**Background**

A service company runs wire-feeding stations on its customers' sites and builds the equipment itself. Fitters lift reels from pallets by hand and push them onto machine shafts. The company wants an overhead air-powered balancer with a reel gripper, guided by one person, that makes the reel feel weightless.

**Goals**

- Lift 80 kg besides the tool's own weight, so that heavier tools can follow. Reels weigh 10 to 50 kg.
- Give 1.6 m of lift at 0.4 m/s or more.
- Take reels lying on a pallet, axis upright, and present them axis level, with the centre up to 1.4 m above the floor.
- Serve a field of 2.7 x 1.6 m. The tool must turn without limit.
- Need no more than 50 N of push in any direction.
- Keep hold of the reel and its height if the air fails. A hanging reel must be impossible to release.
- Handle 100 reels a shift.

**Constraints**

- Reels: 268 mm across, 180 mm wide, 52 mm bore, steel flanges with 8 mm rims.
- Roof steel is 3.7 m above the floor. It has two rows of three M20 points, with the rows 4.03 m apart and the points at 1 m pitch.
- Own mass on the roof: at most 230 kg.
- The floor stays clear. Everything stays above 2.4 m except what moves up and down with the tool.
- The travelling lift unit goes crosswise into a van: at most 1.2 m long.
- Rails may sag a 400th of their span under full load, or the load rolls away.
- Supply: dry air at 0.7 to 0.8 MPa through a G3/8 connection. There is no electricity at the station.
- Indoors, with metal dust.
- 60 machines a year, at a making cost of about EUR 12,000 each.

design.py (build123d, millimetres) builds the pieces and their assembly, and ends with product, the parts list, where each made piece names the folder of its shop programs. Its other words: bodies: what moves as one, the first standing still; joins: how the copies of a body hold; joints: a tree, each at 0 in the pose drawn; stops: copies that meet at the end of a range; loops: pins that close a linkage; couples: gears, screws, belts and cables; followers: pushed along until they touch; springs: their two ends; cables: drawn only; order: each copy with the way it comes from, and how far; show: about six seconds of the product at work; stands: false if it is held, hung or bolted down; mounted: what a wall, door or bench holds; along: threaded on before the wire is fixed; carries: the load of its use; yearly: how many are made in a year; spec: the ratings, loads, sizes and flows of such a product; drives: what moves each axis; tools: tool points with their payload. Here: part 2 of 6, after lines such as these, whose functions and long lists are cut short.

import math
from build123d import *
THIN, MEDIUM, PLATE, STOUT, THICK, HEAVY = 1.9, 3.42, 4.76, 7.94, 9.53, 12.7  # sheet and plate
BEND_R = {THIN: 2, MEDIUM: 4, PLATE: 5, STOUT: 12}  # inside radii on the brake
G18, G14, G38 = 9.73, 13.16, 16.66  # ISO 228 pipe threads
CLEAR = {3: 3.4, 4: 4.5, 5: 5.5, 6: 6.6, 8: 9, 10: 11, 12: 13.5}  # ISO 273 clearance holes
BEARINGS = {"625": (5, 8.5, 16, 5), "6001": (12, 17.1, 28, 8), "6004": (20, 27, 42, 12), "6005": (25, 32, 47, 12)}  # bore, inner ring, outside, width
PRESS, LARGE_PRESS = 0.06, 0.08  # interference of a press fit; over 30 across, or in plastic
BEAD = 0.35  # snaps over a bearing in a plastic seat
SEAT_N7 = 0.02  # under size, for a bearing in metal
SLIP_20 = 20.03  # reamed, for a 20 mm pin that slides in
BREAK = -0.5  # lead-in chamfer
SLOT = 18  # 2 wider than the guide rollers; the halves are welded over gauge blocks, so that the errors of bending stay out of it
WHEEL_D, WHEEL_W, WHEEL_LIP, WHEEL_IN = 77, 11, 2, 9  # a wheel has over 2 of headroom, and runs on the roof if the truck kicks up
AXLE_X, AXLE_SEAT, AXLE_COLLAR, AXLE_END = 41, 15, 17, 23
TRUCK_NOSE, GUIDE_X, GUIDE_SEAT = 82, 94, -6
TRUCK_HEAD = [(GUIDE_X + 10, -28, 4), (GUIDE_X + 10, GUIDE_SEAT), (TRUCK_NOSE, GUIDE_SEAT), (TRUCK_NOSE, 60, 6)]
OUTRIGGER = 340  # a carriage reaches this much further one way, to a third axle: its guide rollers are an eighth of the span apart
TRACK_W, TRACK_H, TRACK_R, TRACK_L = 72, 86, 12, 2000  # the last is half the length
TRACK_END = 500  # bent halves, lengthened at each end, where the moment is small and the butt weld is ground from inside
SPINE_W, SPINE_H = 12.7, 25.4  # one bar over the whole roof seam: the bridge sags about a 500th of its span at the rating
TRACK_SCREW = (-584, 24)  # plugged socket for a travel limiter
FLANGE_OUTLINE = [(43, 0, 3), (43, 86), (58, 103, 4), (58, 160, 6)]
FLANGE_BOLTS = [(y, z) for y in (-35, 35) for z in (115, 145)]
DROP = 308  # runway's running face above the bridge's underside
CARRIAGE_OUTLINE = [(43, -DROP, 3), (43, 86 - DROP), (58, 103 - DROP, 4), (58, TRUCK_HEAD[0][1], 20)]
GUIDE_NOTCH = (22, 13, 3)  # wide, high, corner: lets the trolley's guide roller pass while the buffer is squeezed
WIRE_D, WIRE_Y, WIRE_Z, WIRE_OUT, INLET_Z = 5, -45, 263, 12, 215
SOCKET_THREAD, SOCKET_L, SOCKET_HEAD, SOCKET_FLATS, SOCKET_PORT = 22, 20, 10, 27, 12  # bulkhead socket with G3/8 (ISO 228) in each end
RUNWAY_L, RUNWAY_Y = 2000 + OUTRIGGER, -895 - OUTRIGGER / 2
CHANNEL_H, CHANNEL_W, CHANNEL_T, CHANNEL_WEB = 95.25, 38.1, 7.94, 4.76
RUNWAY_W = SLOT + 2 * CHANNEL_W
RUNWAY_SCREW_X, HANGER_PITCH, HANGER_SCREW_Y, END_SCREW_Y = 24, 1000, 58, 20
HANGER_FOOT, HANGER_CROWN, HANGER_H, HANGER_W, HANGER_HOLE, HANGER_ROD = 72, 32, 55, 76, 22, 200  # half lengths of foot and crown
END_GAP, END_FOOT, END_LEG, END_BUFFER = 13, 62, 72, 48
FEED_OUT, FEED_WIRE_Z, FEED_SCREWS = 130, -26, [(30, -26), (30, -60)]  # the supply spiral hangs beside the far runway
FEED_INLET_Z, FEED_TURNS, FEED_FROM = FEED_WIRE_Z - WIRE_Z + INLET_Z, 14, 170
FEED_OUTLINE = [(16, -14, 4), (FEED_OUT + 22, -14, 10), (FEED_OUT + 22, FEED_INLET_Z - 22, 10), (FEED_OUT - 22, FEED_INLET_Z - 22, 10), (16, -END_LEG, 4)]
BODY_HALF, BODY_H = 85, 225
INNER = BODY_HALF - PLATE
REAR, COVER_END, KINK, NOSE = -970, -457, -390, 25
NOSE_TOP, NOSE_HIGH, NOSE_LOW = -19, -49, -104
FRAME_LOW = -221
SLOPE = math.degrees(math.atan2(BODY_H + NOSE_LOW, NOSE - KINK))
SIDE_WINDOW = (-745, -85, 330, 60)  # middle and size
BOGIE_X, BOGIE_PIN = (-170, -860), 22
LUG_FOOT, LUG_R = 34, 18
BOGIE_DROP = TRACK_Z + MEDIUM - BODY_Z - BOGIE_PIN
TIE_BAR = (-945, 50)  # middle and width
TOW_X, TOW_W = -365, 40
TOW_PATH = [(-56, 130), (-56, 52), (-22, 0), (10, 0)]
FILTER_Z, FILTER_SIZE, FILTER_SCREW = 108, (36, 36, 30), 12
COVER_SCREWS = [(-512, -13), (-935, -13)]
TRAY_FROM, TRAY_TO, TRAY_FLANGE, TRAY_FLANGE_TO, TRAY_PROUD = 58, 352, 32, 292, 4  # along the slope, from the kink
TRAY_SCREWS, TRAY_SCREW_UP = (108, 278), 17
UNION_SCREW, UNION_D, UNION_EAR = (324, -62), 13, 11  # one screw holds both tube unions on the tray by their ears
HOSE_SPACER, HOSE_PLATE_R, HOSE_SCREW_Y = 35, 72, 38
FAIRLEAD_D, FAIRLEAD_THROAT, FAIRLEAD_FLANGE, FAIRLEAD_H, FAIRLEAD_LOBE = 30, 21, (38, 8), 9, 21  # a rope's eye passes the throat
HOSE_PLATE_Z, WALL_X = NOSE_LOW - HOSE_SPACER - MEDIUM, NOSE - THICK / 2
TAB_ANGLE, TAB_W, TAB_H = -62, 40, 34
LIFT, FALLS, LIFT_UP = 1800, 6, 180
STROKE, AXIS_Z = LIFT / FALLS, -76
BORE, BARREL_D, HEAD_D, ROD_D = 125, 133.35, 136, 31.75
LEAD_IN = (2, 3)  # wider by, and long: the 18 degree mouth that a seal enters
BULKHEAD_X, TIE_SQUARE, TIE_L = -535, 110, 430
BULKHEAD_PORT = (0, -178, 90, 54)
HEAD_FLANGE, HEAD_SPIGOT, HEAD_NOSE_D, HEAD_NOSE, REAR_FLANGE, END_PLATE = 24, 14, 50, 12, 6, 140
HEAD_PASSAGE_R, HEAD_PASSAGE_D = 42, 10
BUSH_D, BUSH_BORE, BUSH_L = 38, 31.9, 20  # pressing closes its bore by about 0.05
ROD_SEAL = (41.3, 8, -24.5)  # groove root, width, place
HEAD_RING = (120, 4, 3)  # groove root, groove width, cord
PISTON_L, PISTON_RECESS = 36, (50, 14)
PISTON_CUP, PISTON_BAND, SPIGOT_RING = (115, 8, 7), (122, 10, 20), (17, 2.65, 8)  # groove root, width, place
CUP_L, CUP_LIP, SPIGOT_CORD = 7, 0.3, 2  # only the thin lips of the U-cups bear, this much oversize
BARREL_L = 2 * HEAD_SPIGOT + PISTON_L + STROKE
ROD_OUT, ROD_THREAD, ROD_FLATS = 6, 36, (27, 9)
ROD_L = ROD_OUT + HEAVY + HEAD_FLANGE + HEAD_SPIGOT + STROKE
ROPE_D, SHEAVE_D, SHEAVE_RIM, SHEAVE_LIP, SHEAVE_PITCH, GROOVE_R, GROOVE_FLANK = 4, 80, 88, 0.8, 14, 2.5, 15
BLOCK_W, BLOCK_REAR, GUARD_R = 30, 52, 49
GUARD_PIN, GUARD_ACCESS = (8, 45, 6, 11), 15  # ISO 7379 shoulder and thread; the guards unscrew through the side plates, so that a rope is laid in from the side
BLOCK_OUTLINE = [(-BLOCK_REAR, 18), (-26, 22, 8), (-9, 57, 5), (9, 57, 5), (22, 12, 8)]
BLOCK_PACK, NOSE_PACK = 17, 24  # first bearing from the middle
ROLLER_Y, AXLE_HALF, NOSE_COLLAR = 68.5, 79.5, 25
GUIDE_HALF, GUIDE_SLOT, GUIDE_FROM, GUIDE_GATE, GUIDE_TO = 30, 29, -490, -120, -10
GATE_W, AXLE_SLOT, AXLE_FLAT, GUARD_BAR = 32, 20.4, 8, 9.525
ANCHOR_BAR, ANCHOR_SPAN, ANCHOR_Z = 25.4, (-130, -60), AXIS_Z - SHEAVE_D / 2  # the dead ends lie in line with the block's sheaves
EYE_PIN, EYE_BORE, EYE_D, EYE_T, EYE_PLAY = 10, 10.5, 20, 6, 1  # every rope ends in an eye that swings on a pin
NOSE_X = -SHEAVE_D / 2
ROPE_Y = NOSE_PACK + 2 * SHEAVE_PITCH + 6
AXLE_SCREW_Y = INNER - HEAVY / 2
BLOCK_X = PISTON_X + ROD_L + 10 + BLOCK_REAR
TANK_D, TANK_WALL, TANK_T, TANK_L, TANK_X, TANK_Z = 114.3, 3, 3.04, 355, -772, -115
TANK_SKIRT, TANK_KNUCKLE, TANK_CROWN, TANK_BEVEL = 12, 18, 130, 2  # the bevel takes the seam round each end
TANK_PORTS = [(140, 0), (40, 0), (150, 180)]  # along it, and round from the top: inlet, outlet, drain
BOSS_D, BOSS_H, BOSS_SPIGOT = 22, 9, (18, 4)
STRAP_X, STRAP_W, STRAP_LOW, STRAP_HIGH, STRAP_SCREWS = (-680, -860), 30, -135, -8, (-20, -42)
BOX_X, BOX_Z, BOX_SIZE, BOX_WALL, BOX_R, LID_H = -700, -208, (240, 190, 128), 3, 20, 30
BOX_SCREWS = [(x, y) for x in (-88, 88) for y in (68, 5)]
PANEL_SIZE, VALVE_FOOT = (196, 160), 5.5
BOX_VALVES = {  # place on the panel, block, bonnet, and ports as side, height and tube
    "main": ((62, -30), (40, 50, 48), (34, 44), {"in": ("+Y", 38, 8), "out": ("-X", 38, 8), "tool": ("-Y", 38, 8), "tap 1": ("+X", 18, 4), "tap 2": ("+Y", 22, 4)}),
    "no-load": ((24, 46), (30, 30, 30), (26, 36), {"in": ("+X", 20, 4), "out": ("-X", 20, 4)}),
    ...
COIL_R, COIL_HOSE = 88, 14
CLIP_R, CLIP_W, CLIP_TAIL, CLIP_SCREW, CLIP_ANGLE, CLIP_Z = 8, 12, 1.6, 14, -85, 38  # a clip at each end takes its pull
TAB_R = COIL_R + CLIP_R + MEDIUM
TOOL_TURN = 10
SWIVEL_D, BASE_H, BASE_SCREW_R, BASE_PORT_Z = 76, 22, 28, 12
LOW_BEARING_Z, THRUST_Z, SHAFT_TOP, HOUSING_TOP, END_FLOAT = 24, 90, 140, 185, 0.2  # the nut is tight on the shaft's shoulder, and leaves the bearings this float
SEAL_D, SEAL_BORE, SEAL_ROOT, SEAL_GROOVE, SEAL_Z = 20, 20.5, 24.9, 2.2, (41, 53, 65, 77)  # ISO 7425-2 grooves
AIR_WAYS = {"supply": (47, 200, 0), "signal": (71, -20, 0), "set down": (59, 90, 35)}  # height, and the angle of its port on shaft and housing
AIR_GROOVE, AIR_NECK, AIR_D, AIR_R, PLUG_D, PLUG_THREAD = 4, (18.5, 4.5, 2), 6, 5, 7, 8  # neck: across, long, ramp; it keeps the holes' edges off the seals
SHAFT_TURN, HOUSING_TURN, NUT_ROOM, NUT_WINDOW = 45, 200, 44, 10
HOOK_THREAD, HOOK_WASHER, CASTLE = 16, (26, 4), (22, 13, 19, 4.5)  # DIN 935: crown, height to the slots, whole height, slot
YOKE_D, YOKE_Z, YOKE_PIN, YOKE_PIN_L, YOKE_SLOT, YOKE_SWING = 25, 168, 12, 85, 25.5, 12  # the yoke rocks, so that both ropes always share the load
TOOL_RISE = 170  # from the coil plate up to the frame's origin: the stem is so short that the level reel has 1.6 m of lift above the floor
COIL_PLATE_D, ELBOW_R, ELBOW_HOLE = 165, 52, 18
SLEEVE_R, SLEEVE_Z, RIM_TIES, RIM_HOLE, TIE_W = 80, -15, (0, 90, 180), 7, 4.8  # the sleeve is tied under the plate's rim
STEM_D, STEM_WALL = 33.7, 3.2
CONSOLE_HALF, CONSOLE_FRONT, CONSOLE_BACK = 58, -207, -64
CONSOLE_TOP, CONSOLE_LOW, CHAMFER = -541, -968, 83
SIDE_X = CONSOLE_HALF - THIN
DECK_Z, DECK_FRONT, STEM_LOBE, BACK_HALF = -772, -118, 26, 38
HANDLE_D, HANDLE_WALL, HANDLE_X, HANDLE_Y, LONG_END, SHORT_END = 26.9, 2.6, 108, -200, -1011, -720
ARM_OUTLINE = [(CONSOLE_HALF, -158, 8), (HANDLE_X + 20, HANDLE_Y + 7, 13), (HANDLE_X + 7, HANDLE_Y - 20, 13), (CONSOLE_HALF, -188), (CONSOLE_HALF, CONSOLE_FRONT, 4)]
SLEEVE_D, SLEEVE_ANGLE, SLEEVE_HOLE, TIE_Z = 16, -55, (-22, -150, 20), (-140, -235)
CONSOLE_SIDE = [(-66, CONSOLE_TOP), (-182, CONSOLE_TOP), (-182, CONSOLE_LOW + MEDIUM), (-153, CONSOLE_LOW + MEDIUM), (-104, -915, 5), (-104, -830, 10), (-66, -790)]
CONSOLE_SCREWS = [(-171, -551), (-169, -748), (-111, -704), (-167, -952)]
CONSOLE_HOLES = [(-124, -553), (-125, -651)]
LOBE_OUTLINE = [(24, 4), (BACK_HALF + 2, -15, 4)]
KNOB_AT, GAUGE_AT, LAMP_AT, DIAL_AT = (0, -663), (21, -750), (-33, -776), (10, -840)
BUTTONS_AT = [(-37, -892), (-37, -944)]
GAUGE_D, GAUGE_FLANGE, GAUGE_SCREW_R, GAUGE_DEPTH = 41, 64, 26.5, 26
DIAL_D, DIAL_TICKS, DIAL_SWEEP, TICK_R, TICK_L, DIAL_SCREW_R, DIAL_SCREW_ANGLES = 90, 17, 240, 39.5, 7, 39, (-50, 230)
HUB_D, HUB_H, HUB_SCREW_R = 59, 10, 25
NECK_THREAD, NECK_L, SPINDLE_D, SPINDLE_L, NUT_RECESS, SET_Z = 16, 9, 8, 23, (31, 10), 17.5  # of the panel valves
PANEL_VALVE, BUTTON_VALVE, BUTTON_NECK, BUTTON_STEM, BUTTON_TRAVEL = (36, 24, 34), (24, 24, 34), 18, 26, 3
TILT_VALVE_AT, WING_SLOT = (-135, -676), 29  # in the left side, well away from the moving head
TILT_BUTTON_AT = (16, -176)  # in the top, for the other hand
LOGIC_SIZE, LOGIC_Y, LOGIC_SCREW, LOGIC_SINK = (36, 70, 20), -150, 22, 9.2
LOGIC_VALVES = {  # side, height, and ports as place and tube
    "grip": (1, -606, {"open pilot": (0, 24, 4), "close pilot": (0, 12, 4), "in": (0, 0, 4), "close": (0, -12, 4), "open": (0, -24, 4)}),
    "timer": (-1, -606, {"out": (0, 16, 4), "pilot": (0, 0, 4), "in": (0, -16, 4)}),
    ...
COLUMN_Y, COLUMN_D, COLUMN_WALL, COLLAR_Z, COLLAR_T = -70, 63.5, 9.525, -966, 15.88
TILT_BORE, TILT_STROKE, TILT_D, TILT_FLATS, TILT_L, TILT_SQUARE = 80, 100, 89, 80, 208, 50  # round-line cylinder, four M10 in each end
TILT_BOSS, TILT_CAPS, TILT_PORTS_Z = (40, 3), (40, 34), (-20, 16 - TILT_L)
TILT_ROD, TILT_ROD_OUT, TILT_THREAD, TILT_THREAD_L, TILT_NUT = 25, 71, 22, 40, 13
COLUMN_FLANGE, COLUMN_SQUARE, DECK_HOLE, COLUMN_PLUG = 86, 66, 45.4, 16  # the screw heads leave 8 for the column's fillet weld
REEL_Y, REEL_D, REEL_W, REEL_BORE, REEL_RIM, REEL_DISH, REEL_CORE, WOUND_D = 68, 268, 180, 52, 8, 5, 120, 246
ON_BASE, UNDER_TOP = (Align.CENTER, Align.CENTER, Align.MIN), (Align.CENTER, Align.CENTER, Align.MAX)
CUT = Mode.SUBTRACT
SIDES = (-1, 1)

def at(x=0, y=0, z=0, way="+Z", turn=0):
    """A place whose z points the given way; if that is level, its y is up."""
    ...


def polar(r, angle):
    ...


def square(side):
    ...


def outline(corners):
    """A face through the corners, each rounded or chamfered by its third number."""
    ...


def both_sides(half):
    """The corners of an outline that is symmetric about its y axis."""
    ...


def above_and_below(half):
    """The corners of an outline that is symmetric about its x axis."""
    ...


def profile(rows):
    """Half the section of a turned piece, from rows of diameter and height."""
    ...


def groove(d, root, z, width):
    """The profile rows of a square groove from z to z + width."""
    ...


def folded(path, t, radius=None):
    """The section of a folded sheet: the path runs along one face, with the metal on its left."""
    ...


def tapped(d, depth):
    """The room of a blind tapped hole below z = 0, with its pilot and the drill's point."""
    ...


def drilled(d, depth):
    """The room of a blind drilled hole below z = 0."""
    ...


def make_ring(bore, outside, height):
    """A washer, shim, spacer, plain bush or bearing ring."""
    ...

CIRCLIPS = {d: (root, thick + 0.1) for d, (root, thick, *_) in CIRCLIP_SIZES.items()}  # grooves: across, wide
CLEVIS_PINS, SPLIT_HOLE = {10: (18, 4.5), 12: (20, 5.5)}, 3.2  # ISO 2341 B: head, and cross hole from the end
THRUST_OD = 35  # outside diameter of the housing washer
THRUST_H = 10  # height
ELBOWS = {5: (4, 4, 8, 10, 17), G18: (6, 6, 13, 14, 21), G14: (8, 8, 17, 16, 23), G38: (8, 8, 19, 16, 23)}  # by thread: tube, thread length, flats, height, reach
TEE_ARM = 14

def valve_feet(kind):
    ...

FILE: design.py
def make_tee():
    """Push-in tee for 4 mm tube: the run lies along z, the branch toward +x."""
    with BuildPart() as tee:
        Cylinder(4.5, 2 * TEE_ARM)
        with Locations(at(way="+X")):
            Cylinder(4.5, TEE_ARM, align=ON_BASE)
            Cylinder(2, TEE_ARM, align=ON_BASE, mode=CUT)
        Hole(2)
    return tee.part


def make_reducer():
    """Push-in union, 8 mm tube from -z and 6 mm tube toward +z, with a fixing ear toward +x."""
    with BuildPart() as union:
        with BuildSketch(Plane.XZ):
            add(profile([(8, -TEE_ARM), (UNION_D, -TEE_ARM, -1), (UNION_D, 6), (11, 8), (11, TEE_ARM, -1), (6, TEE_ARM), (6, 0), (8, 0)]))
        revolve()
        with BuildSketch(Plane.XZ):
            add(outline(above_and_below([(4.5, 5), (UNION_EAR + 4, 5, 3)])))
            with Locations((UNION_EAR, 0)):
                Circle(CLEAR[4] / 2, mode=CUT)
        extrude(amount=UNION_D / 2)
    return union.part


def make_bezel(across, high):
    """The fixed part of a push button or indicator."""
    with BuildPart() as bezel:
        with BuildSketch(Plane.XZ):
            add(profile([(4, -BUTTON_NECK), (NECK_THREAD, -BUTTON_NECK), (NECK_THREAD, 0), (across, 0), (across, high, -1.5), (19.4, high), (19.4, 2), (4, 2)]))
        revolve()
    return bezel.part


def make_lens():
    with BuildPart() as lens:
        with BuildSketch(Plane.XZ):
            add(profile([(0, 2), (19.2, 2), (19.2, 14, 7), (0, 14)]))
        revolve()
    return lens.part


def make_button_cap():
    """Its stem works the valve's poppet."""
    with BuildPart() as cap:
        with BuildSketch(Plane.XZ):
            add(profile([(0, -BUTTON_STEM), (3.9, -BUTTON_STEM), (3.9, 2 + BUTTON_TRAVEL), (19.2, 2 + BUTTON_TRAVEL), (19.2, 10, 1.5), (0, 10)]))
        revolve()
    return cap.part


def make_gauge_case():
    with BuildPart() as case:
        with BuildSketch(Plane.XZ):
            add(profile([(0, -GAUGE_DEPTH), (4, -GAUGE_DEPTH), (4, -GAUGE_DEPTH - 10), (11, -GAUGE_DEPTH - 10), (11, -GAUGE_DEPTH), (GAUGE_D, -GAUGE_DEPTH, 2), (GAUGE_D, 0), (GAUGE_FLANGE, 0),
                         (GAUGE_FLANGE, 2, 1), (GAUGE_D + 4, 2), (GAUGE_D + 2, 5), (GAUGE_D - 1, 5), (GAUGE_D - 1, 1), (0, 1)]))
        revolve()
        with PolarLocations(GAUGE_SCREW_R, 3, 90):
            Hole(CLEAR[3] / 2)
        Cylinder(2.2, 3.4, align=ON_BASE)
        with BuildSketch(Plane.XY.offset(2.4)):
            add(outline([(-15, -0.3), (7, -1.2), (7, 1.2), (-15, 0.3)]))
        extrude(amount=1)
    return case.part


def make_gauge_dial():
    with BuildPart() as dial:
        Cylinder(GAUGE_D / 2 - 0.5, 1, align=ON_BASE)
        Hole(2.2)
        with Locations((0, 0, 1)), PolarLocations(16, 11, -45, 297):
            Box(4, 0.6, 0.6, mode=CUT)
    return dial.part


def make_logic_valve(kind):
    """A block with push-in ports in its face, tapped M4 in its back."""
    wide, high, deep = LOGIC_SIZE
    with BuildPart() as valve:
        Box(wide, high, deep, align=ON_BASE)
        chamfer(valve.edges().filter_by(Axis.Y), 2)
        with Locations(*[at(0, s * LOGIC_SCREW, 0, "-Z") for s in SIDES]):
            Hole(2, 10)
        for x, y, tube in LOGIC_VALVES[kind][2].values():
            with Locations((x, y, deep)):
                Hole(tube / 2, 7)
    return valve.part


def make_tilt_cylinder():
    """Front face on z = 0, ports toward +y."""
    (boss, proud), (front, rear) = TILT_BOSS, TILT_CAPS
    with BuildPart() as body:
        with BuildSketch(Plane.XZ):
            add(profile([(TILT_ROD + 0.2, proud), (boss, proud, BREAK), (boss, 0), (TILT_D, 0, -1), (TILT_D, -TILT_L, -1), (boss, -TILT_L), (boss, -TILT_L - proud, BREAK), (0, -TILT_L - proud),
                         (0, rear - TILT_L), (TILT_BORE, rear - TILT_L), (TILT_BORE, -front), (TILT_ROD + 0.2, -front)]))
        revolve()
        with Locations(*[(0, s * (TILT_FLATS / 2 + 5), z) for s in SIDES for z in (0, -TILT_L)]):
            Box(TILT_D, 10, 2 * rear - 6, mode=CUT)
        with Locations(*[(x, y, z) for x, y in square(TILT_SQUARE) for z in (0, -TILT_L)]):
            Hole(5, 22)
        with Locations(*[at(0, TILT_FLATS / 2, z, "+Y") for z in TILT_PORTS_Z]):
            Hole(G38 / 2, 10)
    return body.part


def make_tilt_rod():
    low, piston, shoulder = TILT_CAPS[1] - TILT_L + 0.1, -TILT_CAPS[0] - TILT_STROKE - 0.1, TILT_ROD_OUT - TILT_THREAD_L
    with BuildPart() as rod:
        with BuildSketch(Plane.XZ):
            add(profile([(0, low), (TILT_BORE - 0.2, low), (TILT_BORE - 0.2, piston), (TILT_ROD, piston), (TILT_ROD, shoulder), (TILT_THREAD, shoulder), (TILT_THREAD, TILT_ROD_OUT, -1), (0, TILT_ROD_OUT)]))
        revolve()
        with Locations(*[(s * (TILT_THREAD / 2 + 5), 0, shoulder) for s in SIDES]):
            Box(10, TILT_ROD, 10, align=UNDER_TOP, mode=CUT)
    return rod.part


def make_compact_cylinder(sizes, boss=None):
    """ISO 21287 cylinder; front face on z = 0, ports toward -y."""
    _, _, side, length, apart, screw, rod, _, _, port = sizes
    with BuildPart() as body:
        with BuildSketch():
            RectangleRounded(side, side, side / 10)
            with Locations((side / 2, 0), (-side / 2, 0)):
                Rectangle(6, 5.2, mode=CUT)
        extrude(amount=-length)
        if boss:
            Cylinder(boss[0] / 2, boss[1], align=ON_BASE)
            chamfer(body.edges().group_by(Axis.Z)[-1], 0.5)
        with Locations(*[(x, y, z) for x, y in square(apart) for z in (0, -length)]):
            Hole(screw / 2, 2 * screw)
        with Locations(*[at(0, -side / 2, z, "-Y") for z in (-8, 8 - length)]):
            Hole(port / 2, ELBOWS[port][1] + 1)
        Hole(rod / 2 + 0.1, length - 14)
    return body.part


def make_compact_rod(sizes):
    _, _, _, length, _, _, rod, out, thread, _ = sizes
    with BuildPart() as shaft:
        with BuildSketch(Plane.XZ):
            add(profile([(0, 14.5 - length), (rod, 14.5 - length), (rod, out, BREAK), (thread, out), (thread, out - thread - 6), (0, out - thread - 6)]))
        revolve()
        with Locations(*[(s * 0.9 * rod, 0, out) for s in SIDES]):
            Box(rod, rod, 4, align=UNDER_TOP, mode=CUT)  # spanner flats
    return shaft.part


def make_u_cup(seat, runs_on):
    """Sits on one diameter and slides on the other; open toward -z."""
    way = math.copysign(1, runs_on - seat)
    lip = runs_on + 2 * way * CUP_LIP
    with BuildPart() as seal:
        with BuildSketch(Plane.XZ):
            add(profile([(runs_on - way, CUP_L), (seat, CUP_L), (seat, 0), (seat + 2.4 * way, 0), ((seat + runs_on) / 2, 4.5), (lip - 1.6 * way, 0), (lip, 0), (runs_on - way, 3)]))
        revolve()
    return seal.part


def make_grommet(hole, wall):
    with BuildPart() as grommet:
        with BuildSketch(Plane.XZ):
            add(profile([(hole - 4, 2), (hole - 4, -wall - 2), (hole + 6, -wall - 2, 1), *groove(hole + 6, hole, -wall, wall), (hole + 6, 2, 1)]))
        revolve()
    return grommet.part


def make_hose_clip():
    """DIN 3016 clip; its tail lies on a face toward +x."""
    with BuildPart() as clip:
        with BuildSketch():
            Circle(CLIP_R)
            with Locations((CLIP_R, 0)):
                Rectangle(CLIP_TAIL, CLIP_SCREW + 6, align=(Align.MAX, Align.MIN))
            Circle(COIL_HOSE / 2, mode=CUT)
        extrude(amount=CLIP_W / 2, both=True)
        with Locations(at(CLIP_R, CLIP_SCREW, 0, "+X")):
            Hole(CLEAR[5] / 2)
    return clip.part


def make_handle_plug():
    with BuildPart() as plug:
        with BuildSketch(Plane.XZ):
            add(profile([(0, 4), (HANDLE_D, 4, 2), (HANDLE_D, 0), (HANDLE_D - 2 * HANDLE_WALL + 0.08, 0), (HANDLE_D - 2 * HANDLE_WALL + 0.08, -12, -1), (16, -12), (16, 0), (0, 0)]))
        revolve()
    return plug.part


def make_cable_tie():
    """Round the stem and the sleeve, which lies toward +x."""
    with BuildPart() as tie:
        for gap, mode in ((1, Mode.ADD), (0, CUT)):
            with BuildSketch():
                Circle(STEM_D / 2 + gap)
                with Locations(((STEM_D + SLEEVE_D) / 2 - 1, 0)):
                    Circle(SLEEVE_D / 2 + 1 + gap)
            extrude(amount=TIE_W, mode=mode)
    return tie.part


def make_loop_tie(wide, high, corner=2):
    """A cable tie round a bundle, with its lock toward +x."""
    with BuildPart() as tie:
        with BuildSketch():
            RectangleRounded(wide + 2, high + 2, corner + 1)
            with Locations((wide / 2, 0)):
                Rectangle(6, 6, align=(Align.MIN, Align.CENTER))
            RectangleRounded(wide, high, corner, mode=CUT)
        extrude(amount=TIE_W / 2, both=True)
    return tie.part


def make_spool():
    """Pressed steel spool with rolled rims; its near face is z = 0."""
    half = [(REEL_BORE, 0), (100, 0), (124, REEL_DISH), (REEL_D - 22, REEL_DISH), (REEL_D - 16, 0, 2), (REEL_D, 0, 3.9), (REEL_D, REEL_RIM, 3.9), (REEL_CORE, REEL_RIM)]
    with BuildPart() as spool:
        with BuildSketch(Plane.XZ):
            add(profile([*half, *[(d, REEL_W - z, *r) for d, z, *r in reversed(half)]]))
        revolve()
    return spool.part


def make_wound_wire():
    return make_ring(REEL_CORE, WOUND_D, REEL_W - 2 * REEL_RIM)


# ======== Runways
HANGERS_Y = (-HANGER_PITCH, 0, HANGER_PITCH)
CHANNEL_SCREWS = [y + s * HANGER_SCREW_Y for y in HANGERS_Y for s in SIDES] + [s * (RUNWAY_L / 2 - END_SCREW_Y) for s in SIDES]


def make_runway_channel():
    with BuildPart() as channel:
        with BuildSketch(Plane.XZ):
            with Locations((SLOT / 2, CHANNEL_H / 2)):
                Rectangle(CHANNEL_W, CHANNEL_H, align=(Align.MIN, Align.CENTER))
                Rectangle(CHANNEL_W - CHANNEL_WEB, CHANNEL_H - 2 * CHANNEL_T, align=(Align.MIN, Align.CENTER), mode=CUT)
        extrude(amount=RUNWAY_L / 2, both=True)
        with Locations(*[(RUNWAY_SCREW_X, y, CHANNEL_H) for y in CHANNEL_SCREWS]):
            Hole(3, CHANNEL_T + 1)
    return channel.part


def make_runway_hanger():
    with BuildPart() as hanger:
        with BuildSketch(Plane.YZ):
            add(folded(both_sides([(-HANGER_FOOT, 0), (-HANGER_CROWN, 0), (-HANGER_CROWN, HANGER_H)]), PLATE))
        extrude(amount=HANGER_W / 2, both=True)
        Hole(HANGER_HOLE / 2)
        with GridLocations(2 * RUNWAY_SCREW_X, 2 * HANGER_SCREW_Y, 2, 2):
            Hole(CLEAR[6] / 2)
    return hanger.part


def make_runway_end():
    with BuildPart() as end:
        with BuildSketch(Plane.YZ):
            add(folded([(-END_FOOT, 0), (END_GAP, 0), (END_GAP, -END_LEG)], STOUT))
        extrude(amount=RUNWAY_W / 2, both=True)
        with Locations(*[(s * RUNWAY_SCREW_X, -END_SCREW_Y) for s in SIDES]):
            Hole(CLEAR[6] / 2)
        with Locations(at(0, 0, -END_BUFFER, "+Y")):
            Hole(CLEAR[8] / 2)
        with Locations(*[at(s * x, 0, z, "+Y") for x, z in FEED_SCREWS for s in SIDES]):
            Hole(3)
    return end.part


def make_feed_bracket():
    """Holds an end of the runway's guide wire; the near one also holds the air inlet."""
    with BuildPart() as bracket:
        with BuildSketch(Plane.XZ):
            add(outline(FEED_OUTLINE))
            for d, places in ((CLEAR[6], FEED_SCREWS), (CLEAR[5], [(FEED_OUT, FEED_WIRE_Z)]), (SOCKET_THREAD + 0.5, [(FEED_OUT, FEED_INLET_Z)])):
                with Locations(*places):
                    Circle(d / 2, mode=CUT)
        extrude(amount=STOUT / 2, both=True)
    return bracket.part


# ======== Trucks and bridge
def truck_plate(lower, holes, outrigger=0):
    far_half = [(-c[0] - outrigger, *c[1:]) for c in reversed(TRUCK_HEAD)] + [(-c[0], *c[1:]) for c in reversed(lower)]
    with BuildPart() as plate:
        with BuildSketch(Plane.XZ):
            add(outline([*lower, *TRUCK_HEAD, *far_half]))
            for d, places in ((AXLE_SEAT, [(x, WHEEL_D / 2) for x in {AXLE_X, -AXLE_X, -AXLE_X - outrigger}]), *holes):
                with Locations(*places):
                    Circle(d / 2, mode=CUT)
        extrude(amount=THICK / 2, both=True)
        with Locations((GUIDE_X, 0, GUIDE_SEAT), (-GUIDE_X - outrigger, 0, GUIDE_SEAT)):
            add(tapped(5, 12), mode=CUT)
    return plate.part


def make_carriage_plate():
    """Hangs the bridge from a runway and shuts the end of its track. The air crosses the far one in a bulkhead socket."""
    holes = [(8, FLANGE_BOLTS), (SOCKET_THREAD + 0.5, [(0, INLET_Z)]), (CLEAR[8], [(0, TRACK_H / 2)]), (CLEAR[5], [(WIRE_Y, WIRE_Z)])]
    wide, high, corner = GUIDE_NOTCH
    notch = [(wide / 2, high - DROP, corner), (wide / 2, -DROP, corner)]
    return truck_plate(notch + CARRIAGE_OUTLINE, [(d, [(y, z - DROP) for y, z in places]) for d, places in holes], OUTRIGGER)


def make_bogie_plate():
    return truck_plate([(LUG_FOOT, -BOGIE_DROP - LUG_R, 10)], [(CLEAR[12], [(0, -BOGIE_DROP)])])


def make_wheel_axle():
    """Pressed into its plate up to the collar."""
    root, width = CIRCLIPS[12]
    shoulder, clip = WHEEL_IN + WHEEL_LIP, WHEEL_IN + WHEEL_LIP + BEARINGS["6001"][3]
    journal = [(12, shoulder), *groove(12, root, clip, width), (12, AXLE_END, BREAK), (0, AXLE_END)]
    middle = [(AXLE_SEAT + PRESS, -shoulder, BREAK), (AXLE_SEAT + PRESS, THICK / 2), (AXLE_COLLAR, THICK / 2), (AXLE_COLLAR, shoulder, BREAK)]
    with BuildPart() as axle:
        with BuildSketch(Plane.XZ):
            add(profile(middle + above_and_below(journal)))
        revolve()
    return axle.part


def plastic_seat(size, low, z, top):
    """Profile rows of a bore, from its mouth down: a bead with a lead-in, the bearing's seat from z, and a lip."""
    _, _, outside, wide = BEARINGS[size]
    seat, bead, lip = outside - LARGE_PRESS, outside - 2 * BEAD, outside - 4
    return [(outside + 0.1, top), (bead, z + wide + 0.2), (bead, z + wide), (seat, z + wide), (seat, z), (lip, z), (lip, low)]


def make_wheel():
    with BuildPart() as wheel:
        with BuildSketch(Plane.XZ):
            add(profile([(WHEEL_D, 0, -1), (WHEEL_D, WHEEL_W, -1), *plastic_seat("6001", 0, WHEEL_LIP, WHEEL_W)]))
        revolve()
    return wheel.part


def track_section(length):
    with BuildPart() as half:
        with BuildSketch(Plane.YZ):
            add(folded([(SLOT / 2, 0), (TRACK_W / 2, 0), (TRACK_W / 2, TRACK_H), (0, TRACK_H)], MEDIUM, TRACK_R))
        extrude(amount=length / 2, both=True)
    return half.part


def make_track_half():
    with BuildPart() as half:
        add(track_section(2 * (TRACK_L - TRACK_END)))
        with Locations(at(TRACK_SCREW[0], TRACK_W / 2, TRACK_SCREW[1], "+Y")):
            Hole(4, MEDIUM + 1)
    return half.part


def make_track_end():
    return track_section(TRACK_END)


def make_track_spine():
    """Welded to both halves, and across their butt joints."""
    with BuildPart() as spine:
        Box(2 * TRACK_L, SPINE_W, SPINE_H, align=ON_BASE)
    return spine.part


def make_track_flange():
    with BuildPart() as flange:
        with BuildSketch(Plane.YZ):
            add(outline(both_sides(FLANGE_OUTLINE)))
            RectangleRounded(TRACK_W - 2 * MEDIUM, 2 * (TRACK_H - MEDIUM), TRACK_R, mode=CUT)
            with Locations(*FLANGE_BOLTS):
                Circle(CLEAR[8] / 2, mode=CUT)
        extrude(amount=THICK)
    return flange.part


# ======== Frame of the lifting body
ON_SLOPE = Pos(KINK, 0, -BODY_H) * Rot(0, -SLOPE, 0)
TRAY_HOLES = [((ON_SLOPE * Pos(s, 0, TRAY_SCREW_UP)).position.X, (ON_SLOPE * Pos(s, 0, TRAY_SCREW_UP)).position.Z) for s in TRAY_SCREWS]
STRAP_HOLES = [(x, z) for x in STRAP_X for z in STRAP_SCREWS]
BOX_HOLES = [(BOX_X - x, BOX_Z + y) for x, y in BOX_SCREWS]
GUARD_HOLES = [(BLOCK_X - LIFT_UP / FALLS, AXIS_Z + s * GUARD_R) for s in SIDES]
COVER_REAR = REAR - BEND_R[THIN] - THIN


def make_side_plate():
    with BuildPart() as plate:
        with BuildSketch(Plane.XZ):
            add(outline([(REAR, 0), (REAR, FRAME_LOW), (COVER_END, FRAME_LOW), (COVER_END, -BODY_H), (KINK, -BODY_H, 60), (NOSE, NOSE_LOW), (NOSE, NOSE_HIGH), (NOSE_TOP, 0, BEND_R[PLATE] + PLATE)]))
            with Locations(SIDE_WINDOW[:2]):
                RectangleRounded(*SIDE_WINDOW[2:], 20, mode=CUT)
            for d, places in ((4, COVER_SCREWS), (CLEAR[4], TRAY_HOLES), (CLEAR[6], STRAP_HOLES + BOX_HOLES), (GUARD_ACCESS, GUARD_HOLES)):
                with Locations(*places):
                    Circle(d / 2, mode=CUT)
        extrude(amount=PLATE / 2, both=True)
    return plate.part


def make_top_plate():
    with BuildPart() as plate:
        with BuildSketch(Plane.XZ):
            add(folded([(NOSE, NOSE_HIGH), (NOSE_TOP, 0), (REAR, 0)], PLATE))
        extrude(amount=INNER, both=True)
    return plate.part


def make_nose_wall():
    with BuildPart() as wall:
        with BuildSketch(Plane.YZ):
            add(outline(both_sides([(INNER, NOSE_LOW), (INNER, NOSE_HIGH - 3.2)])))
        extrude(amount=THICK / 2, both=True)
        with Locations(*[at(0, s * HOSE_SCREW_Y, NOSE_LOW, "-Z") for s in SIDES]):
            add(tapped(5, 14), mode=CUT)
    return wall.part


def make_anchor_bar():
    """Welded inside the nose wall; the dead ends of both ropes hang on its pin."""
    with BuildPart() as bar:
        with BuildSketch(Plane.XY.offset(ANCHOR_SPAN[0])):
            Rectangle(ANCHOR_BAR, ANCHOR_BAR)
        extrude(amount=ANCHOR_SPAN[1] - ANCHOR_SPAN[0])
        with Locations(at(z=ANCHOR_Z, way="+Y")):
            Hole(EYE_PIN / 2 + 0.1)
    return bar.part


def make_bulkhead():
    with BuildPart() as plate:
        with BuildSketch(Plane.YZ):
            add(outline(both_sides([(INNER, FRAME_LOW), (INNER, -PLATE, -6)])))
            with Locations((0, AXIS_Z)):
                Circle(HEAD_NOSE_D / 2 + 0.2, mode=CUT)
                with Locations(*square(TIE_SQUARE)):
                    Circle(6, mode=CUT)
            with Locations(BULKHEAD_PORT[:2]):
                RectangleRounded(*BULKHEAD_PORT[2:], 12, mode=CUT)
        extrude(amount=-HEAVY)
    return plate.part


def make_tie_bar():
    with BuildPart() as bar:
        Box(TIE_BAR[1], 2 * INNER, PLATE, align=ON_BASE)
    return bar.part


def make_guide_plate():
    """Guides a roller of the block, which comes in through the gate, and seats the nose axle."""
    with BuildPart() as plate:
        with BuildSketch(Plane.XZ):
            add(outline(above_and_below([(BULKHEAD_X, GUIDE_HALF), (GUIDE_TO, GUIDE_HALF, 8)])))
            gate = (GUIDE_GATE - GATE_W / 2, GUIDE_GATE + GATE_W / 2)
            add(outline([(GUIDE_FROM, GUIDE_SLOT / 2, 8), (GUIDE_FROM, -GUIDE_SLOT / 2, 8), (gate[0], -GUIDE_SLOT / 2, 3), (gate[0], -2 * GUIDE_HALF), (gate[1], -2 * GUIDE_HALF), (gate[1], GUIDE_SLOT / 2, 8)]), mode=CUT)
            with Locations((NOSE_X, 10)):
                SlotOverall(2 * GUIDE_HALF, AXLE_SLOT, rotation=90, align=(Align.MAX, Align.CENTER), mode=CUT)
        extrude(amount=HEAVY / 2, both=True)
        with Locations(at(NOSE_X, 0, 9, "-Z")):
            add(tapped(5, 15), mode=CUT)
    return plate.part


def make_guard_bar():
    with BuildPart() as bar:
        Cylinder(GUARD_BAR / 2, 2 * INNER)
    return bar.part


def make_bogie_lug():
    with BuildPart() as lug:
        with BuildSketch(Plane.XZ):
            add(outline(both_sides([(LUG_FOOT, 0), (LUG_R, BOGIE_PIN + LUG_R, 14)])))
            with Locations((0, BOGIE_PIN)):
                Circle(CLEAR[12] / 2, mode=CUT)
        extrude(amount=PLATE / 2, both=True)
    return lug.part


def make_tow_arm():
    with BuildPart() as arm:
        with BuildSketch(Plane.YZ):
            add(folded(TOW_PATH, PLATE))
        extrude(amount=TOW_W / 2, both=True)
        with Locations(*[at(s * FILTER_SCREW, TOW_PATH[0][0], FILTER_Z, "-Y") for s in SIDES]):
            Hole(2, PLATE + 1)
    return arm.part


def cover_slots(holes):
    """Open to the top edge, so that the cover drops off once the screws of reservoir and valve box are slackened."""
    low = min(z for _, z in holes)
    with BuildSketch(Plane.XZ) as slots:
        with Locations(*{(x, 0) for x, _ in holes}):
            SlotCenterToCenter(-2 * low, 7, rotation=90)
    return slots.sketch


def make_near_cover():
    """The side toward the reservoir, and the bottom."""
    with BuildPart() as cover:
        with BuildSketch(Plane.YZ.offset(COVER_END)):
            add(folded([(-BODY_HALF - THIN, 0), (-BODY_HALF - THIN, -BODY_H), (BODY_HALF, -BODY_H)], THIN))
        extrude(amount=COVER_REAR + THIN - COVER_END)
        with Locations((COVER_REAR + THIN, BODY_HALF, -BODY_H)):
            Box(4, 4, 10, rotation=(0, 0, 45), mode=CUT)
        with Locations(*[at(x, -BODY_HALF, z, "-Y") for x, z in COVER_SCREWS]):
            Hole(CLEAR[4] / 2, 3)
        extrude(cover_slots(STRAP_HOLES), amount=2 * BODY_HALF, mode=CUT)
    return cover.part


def make_far_cover():
    """The side toward the valve box, and the rear end."""
    with BuildPart() as cover:
        with BuildSketch():
            add(folded([(COVER_END, BODY_HALF + THIN), (COVER_REAR, BODY_HALF + THIN), (COVER_REAR, -BODY_HALF - THIN)], THIN))
        extrude(amount=-BODY_H)
        with Locations(*[at(x, BODY_HALF, z, "+Y") for x, z in COVER_SCREWS]):
            Hole(CLEAR[4] / 2, 3)
        extrude(cover_slots(BOX_HOLES), amount=-2 * BODY_HALF, mode=CUT)
    return cover.part


def make_nose_tray():
    with BuildPart() as tray:
        with BuildSketch(Plane.YZ.offset(TRAY_FROM)):
            add(folded(both_sides([(-INNER, TRAY_FLANGE - TRAY_PROUD), (-INNER, -TRAY_PROUD)]), THIN))
        extrude(amount=TRAY_TO - TRAY_FROM)
        with Locations(*[(TRAY_FLANGE_TO, s * INNER) for s in SIDES]):
            Box(TRAY_TO, 12, 2 * TRAY_FLANGE, align=(Align.MIN, Align.CENTER, Align.CENTER), mode=CUT)
        with Locations(*[at(x, 0, TRAY_SCREW_UP, "+Y") for x in TRAY_SCREWS]):
            Hole(CLEAR[4] / 2)
        with Locations(UNION_SCREW):
            Hole(CLEAR[4] / 2)
    return tray.part


def make_hose_plate():
    """Its tab carries the top turn of the hose coil."""
    with BuildPart() as plate:
        Cylinder(HOSE_PLATE_R, MEDIUM, align=ON_BASE)
        with BuildSketch(Plane.XZ.rotated((0, 0, TAB_ANGLE))):
            add(folded([(0, 0), (TAB_R, 0), (TAB_R, TAB_H)], MEDIUM))
        extrude(amount=TAB_W / 2, both=True)
        with Locations(*[(0, s * ROPE_Y) for s in SIDES]):
            Cylinder(FAIRLEAD_LOBE, MEDIUM, align=ON_BASE)
            Hole(FAIRLEAD_D / 2 + 0.25)
        with Locations(*[(WALL_X, s * HOSE_SCREW_Y) for s in SIDES]):
            Hole(CLEAR[5] / 2)
        with Locations(Rot(0, 0, TAB_ANGLE) * at(TAB_R, 0, MEDIUM + CLIP_R + CLIP_SCREW, "+X")):
            Hole(CLEAR[5] / 2, MEDIUM + 1)
    return plate.part


FAIRLEAD_CLIP = MEDIUM + 0.2


def make_fairlead():
    """The ropes tow trolley and bridge by its bell mouth; z = 0 bears under the hose plate."""
    (flange, low), (root, width) = FAIRLEAD_FLANGE, CIRCLIPS[FAIRLEAD_D]
    with BuildPart() as bush:
        with BuildSketch(Plane.XZ):
            add(profile([(FAIRLEAD_THROAT, -low, 7), (flange, -low, -1), (flange, 0), (FAIRLEAD_D, 0), *groove(FAIRLEAD_D, root, FAIRLEAD_CLIP, width), (FAIRLEAD_D, FAIRLEAD_H, BREAK), (FAIRLEAD_THROAT, FAIRLEAD_H, -1)]))
        revolve()
    return bush.part


# ======== Lift cylinder and reeving
HEAD_PORT, HEAD_PORT_DEPTH = at(0, -HEAD_D / 2, -HEAD_FLANGE / 2, "-Y"), 11


def make_barrel():
    wider, long = LEAD_IN
    with BuildPart() as barrel:
        with BuildSketch(Plane.XZ):
            add(profile([(BORE, long), (BORE + wider, 0), (BARREL_D, 0), (BARREL_D, BARREL_L), (BORE + wider, BARREL_L), (BORE, BARREL_L - long)]))
        revolve()
    return barrel.part

def make_front_head():
    """z = 0 bears on the bulkhead; the air port points to -y."""
    back, (root, width, _), (seal, seal_w, seal_z) = -HEAD_FLANGE - HEAD_SPIGOT, HEAD_RING, ROD_SEAL
    with BuildPart() as head:
        with BuildSketch(Plane.XZ):
            add(profile([(BUSH_D, HEAD_NOSE, BREAK), (BUSH_D, HEAD_NOSE - BUSH_L), (ROD_D + 0.65, HEAD_NOSE - BUSH_L), *groove(ROD_D + 0.65, seal, seal_z, seal_w)[::-1], (ROD_D + 0.65, back),
                         (HEAD_NOSE_D, back), (HEAD_NOSE_D, back + 1), (BORE - 0.1, back + 1, -1), *groove(BORE - 0.1, root, back + 5, width), (BORE - 0.1, -HEAD_FLANGE), (HEAD_D, -HEAD_FLANGE), (HEAD_D, 0, -1), (HEAD_NOSE_D, 0), (HEAD_NOSE_D, HEAD_NOSE, -1)]))
        revolve()
        with Locations(HEAD_PORT):
            add(tapped(G38, HEAD_PORT_DEPTH), mode=CUT)
            add(drilled(HEAD_PASSAGE_D, HEAD_D / 2 - HEAD_PASSAGE_R + 5), mode=CUT)
        with Locations(at(0, -HEAD_PASSAGE_R, back, "-Z")):
            add(drilled(HEAD_PASSAGE_D - 2, HEAD_SPIGOT + HEAD_FLANGE / 2), mode=CUT)
    return head.part


def make_rear_head():
    """The room behind the piston breathes through its middle."""
    top = REAR_FLANGE + HEAD_SPIGOT
    with BuildPart() as head:
        with BuildSketch(Plane.XZ):
            add(profile([(G18, 0), (HEAD_D, 0, -1), (HEAD_D, REAR_FLANGE), (BORE - 0.1, REAR_FLANGE), (BORE - 0.1, top, -1), (G18, top)]))
        revolve()
    return head.part


def make_end_plate():
    with BuildPart() as plate:
        with BuildSketch():
            RectangleRounded(END_PLATE, END_PLATE, 15)
            Circle(14, mode=CUT)
            with Locations(*square(TIE_SQUARE)):
                Circle(CLEAR[12] / 2, mode=CUT)
        extrude(amount=THICK)
    return plate.part


def make_piston():
    """z = 0 is the face toward the rod."""
    outside, (recess, deep) = BORE - 0.5, PISTON_RECESS
    with BuildPart() as piston:
        with BuildSketch(Plane.XZ):
            add(profile([(20.1 + LEAD_IN[0], 0), (20.1, -LEAD_IN[1]), (20.1, deep - PISTON_L), (recess, deep - PISTON_L), (recess, -PISTON_L), (outside, -PISTON_L, -1),
                         *[row for root, wide, z in (PISTON_BAND, PISTON_CUP) for row in groove(outside, root, -z - wide, wide)], (outside, 0, -1)]))
        revolve()
    return piston.part


def make_piston_rod():
    """Chromed bar with M20 x 1.5 at both ends; an O-ring seals it in the piston."""
    root, wide, z = SPIGOT_RING
    with BuildPart() as rod:
        with BuildSketch(Plane.XZ):
            add(profile([(0, 1 - PISTON_L), (20, 1 - PISTON_L, -1.2), *groove(20, root, -z - wide, wide), (20, 0), (ROD_D, 0, -1), (ROD_D, ROD_L, -1),
                         *groove(20, 17.6, ROD_L, 4)[1:], (20, ROD_L + ROD_THREAD, -1.2), (0, ROD_L + ROD_THREAD)]))
        revolve()
        with Locations(*[(s * (ROD_FLATS[0] / 2 + 5), 0, ROD_L) for s in SIDES]):
            Box(10, ROD_D, ROD_FLATS[1], align=UNDER_TOP, mode=CUT)
    return rod.part


def make_rod_bush():
    with BuildPart() as bush:
        with BuildSketch(Plane.XZ):
            add(profile([(BUSH_BORE, 0, BREAK), (BUSH_D + LARGE_PRESS, 0, BREAK), (BUSH_D + LARGE_PRESS, BUSH_L, BREAK), (BUSH_BORE, BUSH_L, BREAK)]))
        revolve()
    return bush.part


def make_sheave_block():
    with BuildPart() as block:
        with BuildSketch(Plane.XZ):
            add(outline(above_and_below(BLOCK_OUTLINE)))
            Circle(SLIP_20 / 2, mode=CUT)
            with Locations((0, GUARD_R), (0, -GUARD_R)):
                Circle(GUARD_PIN[2] / 2, mode=CUT)
        extrude(amount=BLOCK_W / 2, both=True)
        with Locations(at(-BLOCK_REAR, 0, 0, "-X")):
            add(tapped(20, ROD_THREAD - 7), mode=CUT)
    return block.part


PACK_L = 2 * SHEAVE_PITCH + BEARINGS["6004"][3]


def make_block_axle():
    half = [*groove(20, CIRCLIPS[20][0], BLOCK_PACK + PACK_L, CIRCLIPS[20][1]), (20, ROLLER_Y, -1), (12, ROLLER_Y), *groove(12, CIRCLIPS[12][0], ROLLER_Y + 8, CIRCLIPS[12][1]), (12, AXLE_HALF, BREAK), (0, AXLE_HALF)]
    with BuildPart() as axle:
        with BuildSketch(Plane.XZ):
            add(profile(above_and_below(half)))
        revolve()
    return axle.part


def make_nose_axle():
    half = [(NOSE_COLLAR, NOSE_PACK, BREAK), (20, NOSE_PACK), *groove(20, CIRCLIPS[20][0], NOSE_PACK + PACK_L, CIRCLIPS[20][1]), (20, AXLE_HALF, BREAK), (0, AXLE_HALF)]
    with BuildPart() as axle:
        with BuildSketch(Plane.XZ):
            add(profile(above_and_below(half)))
        revolve()
        with Locations(*[at(0, -AXLE_FLAT, s * AXLE_SCREW_Y, "-Y") for s in SIDES]):
            Box(20, HEAVY, 5, align=ON_BASE, mode=CUT)
            Hole(CLEAR[5] / 2)
    return axle.part


def make_sheave():
    wide = BEARINGS["6004"][3]
    apex = SHEAVE_D - ROPE_D + 2 * GROOVE_R * (1 - 1 / math.sin(math.radians(GROOVE_FLANK)))
    mouth, top = (SHEAVE_RIM - apex) / 2 * math.tan(math.radians(GROOVE_FLANK)), wide + SHEAVE_LIP
    with BuildPart() as sheave:
        with BuildSketch(Plane.XZ):
            add(profile([(SHEAVE_RIM, -SHEAVE_LIP, BREAK), (SHEAVE_RIM, wide / 2 - mouth), (apex, wide / 2, GROOVE_R), (SHEAVE_RIM, wide / 2 + mouth), (SHEAVE_RIM, top, BREAK), *plastic_seat("6004", -SHEAVE_LIP, 0, top)]))
        revolve()
    return sheave.part


# ======== Reservoir and valve panel
TANK_HOLES = [Rot(0, 0, angle) * at(0, TANK_D / 2, z, "+Y") for z, angle in TANK_PORTS]
CROWN_Z = TANK_SKIRT - math.sqrt((TANK_CROWN - TANK_KNUCKLE) ** 2 - (TANK_D / 2 - TANK_KNUCKLE) ** 2)
KNUCKLE_ANGLE = math.degrees(math.atan2(TANK_SKIRT - CROWN_Z, TANK_D / 2 - TANK_KNUCKLE))


def make_tank_shell():
    with BuildPart() as shell:
        Cylinder(TANK_D / 2, TANK_L)
        chamfer(shell.edges().filter_by(GeomType.CIRCLE), TANK_BEVEL)
        Hole(TANK_D / 2 - TANK_WALL)
        with Locations(*TANK_HOLES):
            Hole(BOSS_SPIGOT[0] / 2, 8)
    return shell.part


def make_tank_end():
    with BuildPart() as end:
        with BuildSketch(Plane.XZ):
            with BuildLine():
                ends = []
                for wall in (0, TANK_T):
                    knuckle = CenterArc((TANK_D / 2 - TANK_KNUCKLE, TANK_SKIRT), TANK_KNUCKLE - wall, 0, KNUCKLE_ANGLE)
                    crown = CenterArc((0, CROWN_Z), TANK_CROWN - wall, KNUCKLE_ANGLE, 90 - KNUCKLE_ANGLE)
                    skirt = Line((TANK_D / 2 - wall, 0), knuckle @ 0)
                    ends.append((skirt @ 0, crown @ 1))
                for outer, inner in zip(*ends):
                    Line(outer, inner)
            make_face()
        revolve()
    return end.part


def make_tank_boss():
    spigot, long = BOSS_SPIGOT
    with BuildPart() as boss:
        with BuildSketch(Plane.XZ):
            add(profile([(G14, -long), (spigot - 0.2, -long, BREAK), (spigot - 0.2, 0), (BOSS_D, 0), (BOSS_D, BOSS_H, BREAK), (G14, BOSS_H)]))
        revolve()
    return boss.part


def make_tank_strap():
    with BuildPart() as strap:
        with BuildSketch(Plane.XZ):
            add(outline(both_sides([(STRAP_W / 2, STRAP_LOW, 4), (STRAP_W / 2, STRAP_HIGH, 4)])))
            with Locations(*[(0, z) for z in STRAP_SCREWS]):
                Circle(CLEAR[6] / 2, mode=CUT)
        extrude(amount=PLATE)
    return strap.part


VALVE_SCREWS = [(BOX_VALVES[kind][0][0] + x, BOX_VALVES[kind][0][1] + y) for kind in BOX_VALVES for x, y in valve_feet(kind)]


def make_valve_panel():
    with BuildPart() as panel:
        with BuildSketch() as sketch:
            Rectangle(*PANEL_SIZE)
            chamfer(sketch.vertices(), 10)
            with Locations(*BOX_SCREWS):
                Circle(CLEAR[6] / 2, mode=CUT)
            with Locations(*VALVE_SCREWS):
                Circle(2, mode=CUT)
        extrude(amount=PLATE)
    return panel.part


# ======== Swivel
TOP_BEARING_Z = THRUST_Z + THRUST_H + 2
SHOULDER_Z = TOP_BEARING_Z + BEARINGS["6004"][3]
HOOK_PIN, HOOK_PIN_Z = 4, SHOULDER_Z + HOOK_WASHER[1] + CASTLE[1] + 2.5
CLIP_HOLE = Rot(0, 0, HOUSING_TURN + CLIP_ANGLE) * at(SWIVEL_D / 2, 0, CLIP_Z + CLIP_SCREW, "+X")
BASE_HOLES, BASE_THREAD = [at(*polar(BASE_SCREW_R, a), 0, "-Z") for a in range(45, 360, 90)], 14
SHAFT_WAYS = [at(*polar(AIR_R, a), 0, "-Z") for _, a, _ in AIR_WAYS.values()]
SHAFT_MOUTHS = [Rot(0, 0, a) * at(SEAL_D / 2, 0, z, "+X") for z, a, _ in AIR_WAYS.values()]
SHAFT_PORTS = [Rot(0, 0, a) * at(SWIVEL_D / 2, 0, BASE_PORT_Z, "+X") for _, a, _ in AIR_WAYS.values()]
HOUSING_PORTS = [Rot(0, 0, HOUSING_TURN + a) * at(SWIVEL_D / 2, 0, z, "+X") for z, _, a in AIR_WAYS.values()]
HOUSING_WINDOW = Rot(0, 0, TOOL_TURN + SHAFT_TURN) * at(SWIVEL_D / 2, 0, HOOK_PIN_Z, "+X")
YOKE_FLOOR = round(YOKE_Z - (SWIVEL_D * math.sin(math.radians(YOKE_SWING)) + YOKE_D) / 2 / math.cos(math.radians(YOKE_SWING)), 1)
YOKE_SHOULDER, YOKE_WASHER = ROPE_Y - EYE_T / 2 - EYE_PLAY, ROPE_Y + EYE_T / 2 + EYE_PLAY
YOKE_HOLE = YOKE_WASHER + 4


def make_swivel_shaft(stock=0):
    """Three drillings, plugged from below, join the necks between the ground seal lands to the ports in its base."""
    (neck, long, ramp), (journal, _, _, wide), low = AIR_NECK, BEARINGS["6005"], LOW_BEARING_Z - END_FLOAT
    land, tip = SEAL_D + 2 * stock, SEAL_D - 1
    to_neck, to_tip = (ramp * (land - d) / (SEAL_D - d) for d in (neck, tip))
    necks = [row for z, _, _ in sorted(AIR_WAYS.values()) for row in ((land, z - long / 2 - to_neck), (neck, z - long / 2), (neck, z + long / 2), (land, z + long / 2 + to_neck))]
    with BuildPart() as shaft:
        with BuildSketch(Plane.XZ):
            add(profile([(0, 0), (SWIVEL_D, 0, -1), (SWIVEL_D, BASE_H, -1), (30, BASE_H), (30, low), (journal, low), (journal, LOW_BEARING_Z + wide, BREAK), (land, LOW_BEARING_Z + wide), *necks,
                         (land, SHOULDER_Z - to_tip), (tip, SHOULDER_Z), (HOOK_THREAD, SHOULDER_Z), (HOOK_THREAD, SHAFT_TOP, -1.2), (0, SHAFT_TOP)]))
        revolve()
        with Locations(*BASE_HOLES):
            add(tapped(8, BASE_THREAD), mode=CUT)
        for way, (z, _, _) in zip(SHAFT_WAYS, AIR_WAYS.values()):
            with Locations(way):
                add(drilled(AIR_D, z + 1), mode=CUT)
                Hole(PLUG_D / 2, PLUG_THREAD)
        with Locations(*SHAFT_MOUTHS):
            add(drilled(AIR_GROOVE, SEAL_D / 2 - AIR_R), mode=CUT)
        with Locations(*SHAFT_PORTS):
            add(tapped(G18, 8), mode=CUT)
            add(drilled(5, SWIVEL_D / 2 - AIR_R), mode=CUT)
        with Locations(at(z=HOOK_PIN_Z, way="+X")):
            Hole(HOOK_PIN / 2)
    return shaft.part


def make_swivel_housing():
    """The seals lie in its bore, and its ports open in the roots of the grooves between them. The yoke rocks in its fork."""
    low, top, seat = BEARINGS["6005"][2] - SEAT_N7, BEARINGS["6004"][2] - SEAT_N7, LOW_BEARING_Z + BEARINGS["6005"][3]
    grooves = sorted([(z, SEAL_GROOVE) for z in SEAL_Z] + [(z, AIR_GROOVE) for z, _, _ in AIR_WAYS.values()])
    with BuildPart() as housing:
        with BuildSketch(Plane.XZ):
            add(profile([(low, LOW_BEARING_Z, BREAK), (low, seat), (40, seat), (40, seat + 1), (SEAL_BORE, seat + 1, BREAK), *[row for z, w in grooves for row in groove(SEAL_BORE, SEAL_ROOT, z - w / 2, w)],
                         (SEAL_BORE, THRUST_Z), (THRUST_OD - SEAT_N7, THRUST_Z), (THRUST_OD - SEAT_N7, THRUST_Z + 3), (top, THRUST_Z + 3), (top, SHOULDER_Z + 1, BREAK), (NUT_ROOM, SHOULDER_Z + 1),
                         (NUT_ROOM, HOUSING_TOP, BREAK), (SWIVEL_D, HOUSING_TOP, -1), (SWIVEL_D, LOW_BEARING_Z, -1)]))
        revolve()
        with Locations((0, 0, YOKE_FLOOR)):
            Box(YOKE_SLOT, SWIVEL_D + 2, SWIVEL_D, align=ON_BASE, mode=CUT)
        with Locations(at(z=YOKE_Z, way="+X")):
            Hole(YOKE_PIN / 2 + 0.05)
        with Locations(HOUSING_WINDOW):
            Hole(NUT_WINDOW / 2)
        with Locations(*HOUSING_PORTS):
            add(tapped(G18, 8), mode=CUT)
            Hole(1.75, SWIVEL_D / 2 - 8)
        with Locations(CLIP_HOLE):
            add(tapped(5, 11), mode=CUT)
    return housing.part


def make_rope_yoke():
    """A beam along z that rocks on its pin, with a trunnion for each rope's eye."""
    end = YOKE_HOLE + CLEVIS_PINS[EYE_PIN][1]
    with BuildPart() as yoke:
        with BuildSketch(Plane.XZ):
            add(profile(above_and_below([(YOKE_D, YOKE_SHOULDER, -4), (EYE_PIN, YOKE_SHOULDER), (EYE_PIN, end, -1), (0, end)])))
        revolve()
        with Locations(at(way="+X")):
            Hole(YOKE_PIN / 2 + 0.1)
        with Locations(*[at(z=s * YOKE_HOLE, way="+X") for s in SIDES]):
            Hole(SPLIT_HOLE / 2)
    return yoke.part


# ======== Stem and console
def make_coil_plate():
    with BuildPart() as plate:
        with BuildSketch():
            Circle(COIL_PLATE_D / 2)
            Circle(5, mode=CUT)
            with PolarLocations(BASE_SCREW_R, 4):
                Circle(CLEAR[8] / 2, mode=CUT)
            with Locations(*[polar(ELBOW_R, SHAFT_TURN + a) for _, a, _ in AIR_WAYS.values()]):
                Circle(ELBOW_HOLE / 2, mode=CUT)
            with Locations(*[polar(SLEEVE_R - SLEEVE_D / 2, a) for a in RIM_TIES]):
                Circle(RIM_HOLE / 2, mode=CUT)
        extrude(amount=-PLATE)
    return plate.part


STEM_L = -PLATE - DECK_Z + HEAVY - TOOL_RISE


def make_stem():
    return make_ring(STEM_D - 2 * STEM_WALL, STEM_D, STEM_L)


def make_long_handle():
    return make_ring(HANDLE_D - 2 * HANDLE_WALL, HANDLE_D, CONSOLE_TOP - LONG_END)


def make_short_handle():
    return make_ring(HANDLE_D - 2 * HANDLE_WALL, HANDLE_D, CONSOLE_TOP - SHORT_END)


def make_console_top():
    """Its two arms carry the handles, and the tilt cylinder hangs under it."""
    with BuildPart() as top:
        with BuildSketch():
            add(outline(both_sides([*LOBE_OUTLINE, (CONSOLE_HALF, CONSOLE_BACK, 4), *ARM_OUTLINE])))
            Circle(STEM_LOBE)
            Circle(STEM_D / 2 + 0.2, mode=CUT)
            with Locations(SLEEVE_HOLE[:2]):
                Circle(SLEEVE_HOLE[2] / 2, mode=CUT)
            with Locations(TILT_BUTTON_AT):
                Circle(NECK_THREAD / 2 + 0.25, mode=CUT)
            with Locations((0, COLUMN_Y)):
                Circle(TILT_BOSS[0] / 2 + 0.25, mode=CUT)
                with Locations(*square(TILT_SQUARE)):
                    Circle(CLEAR[10] / 2, mode=CUT)
        extrude(amount=THICK)
    return top.part


def make_deck():
    """Carries the column. The tilt cylinder's rod comes in through the slot."""
    with BuildPart() as deck:
        with BuildSketch():
            add(outline(both_sides([*LOBE_OUTLINE, (SIDE_X - PLATE, -50), (SIDE_X - PLATE, DECK_FRONT)])))
            Circle(STEM_LOBE)
            Circle(STEM_D / 2 + 0.2, mode=CUT)
            with Locations((0, DECK_FRONT)):
                Rectangle(TILT_ROD + 2, 2 * (COLUMN_Y - DECK_FRONT), mode=CUT)
            with Locations((0, COLUMN_Y)):
                Circle(DECK_HOLE / 2, mode=CUT)
                with Locations(*square(COLUMN_SQUARE)):
                    Circle(4, mode=CUT)
        extrude(amount=-HEAVY)
    return deck.part


LOGIC_HOLES = {side: [(LOGIC_Y, z + s * LOGIC_SCREW) for on, z, _ in LOGIC_VALVES.values() if on == side for s in SIDES] for side in SIDES}


def console_side(side, holes):
    """x = 0 is its outer face."""
    with BuildPart() as plate:
        with BuildSketch(Plane.YZ):
            add(outline(CONSOLE_SIDE))
            for d, places in ((4, CONSOLE_SCREWS), (8, CONSOLE_HOLES), *holes):
                with Locations(*places):
                    Circle(d / 2, mode=CUT)
        extrude(amount=-side * PLATE)
        with Locations(*[at(0, y, z, "+X" if side > 0 else "-X") for y, z in LOGIC_HOLES[side]]):
            CounterSinkHole(CLEAR[4] / 2, LOGIC_SINK / 2, counter_sink_angle=90)
    return plate.part


def make_right_console_side():
    return console_side(1, [])


def make_left_console_side():
    return console_side(-1, [(NECK_THREAD + 0.5, [TILT_VALVE_AT])])


def make_console_back():
    with BuildPart() as back:
        with BuildSketch():
            add(folded(both_sides([(SIDE_X, CONSOLE_BACK - 0.5), (BACK_HALF, -17)]), MEDIUM))
        extrude(amount=CONSOLE_TOP - DECK_Z)
    return back.part


def around(centre, r, angles):
    return [(centre[0] + polar(r, a)[0], centre[1] + polar(r, a)[1]) for a in angles]


THIRDS = (90, 210, 330)
GAUGE_SCREWS, HUB_SCREWS, DIAL_SCREWS = around(GAUGE_AT, GAUGE_SCREW_R, THIRDS), around(DIAL_AT, HUB_SCREW_R, (30, 150, 270)), around(DIAL_AT, DIAL_SCREW_R, DIAL_SCREW_ANGLES)


def console_skin(path):
    """A sheet of the console's cover, with the holes that fall on it."""
    with BuildPart() as cover:
        with BuildSketch(Plane.XY.offset(CONSOLE_LOW)):
            add(folded(path, THIN))
        extrude(amount=CONSOLE_TOP - CONSOLE_LOW)
        with BuildSketch(Plane.YZ):
            add(outline([(CONSOLE_BACK, CONSOLE_LOW), (CONSOLE_BACK, CONSOLE_LOW + CHAMFER), (CONSOLE_BACK - CHAMFER, CONSOLE_LOW)]))
            for d, places in ((CLEAR[4], CONSOLE_SCREWS), (8, CONSOLE_HOLES)):
                with Locations(*places):
                    Circle(d / 2)
        extrude(amount=CONSOLE_HALF + 1, both=True, mode=CUT)
        with BuildSketch(Plane.XZ.offset(-CONSOLE_FRONT)):
            for d, places in ((NECK_THREAD + 0.5, [KNOB_AT, LAMP_AT, DIAL_AT, *BUTTONS_AT]), (GAUGE_D + 0.5, [GAUGE_AT]), (CLEAR[3], GAUGE_SCREWS + HUB_SCREWS + DIAL_SCREWS)):
                with Locations(*places):
                    Circle(d / 2)
        extrude(amount=-THIN, mode=CUT)
    return cover.part
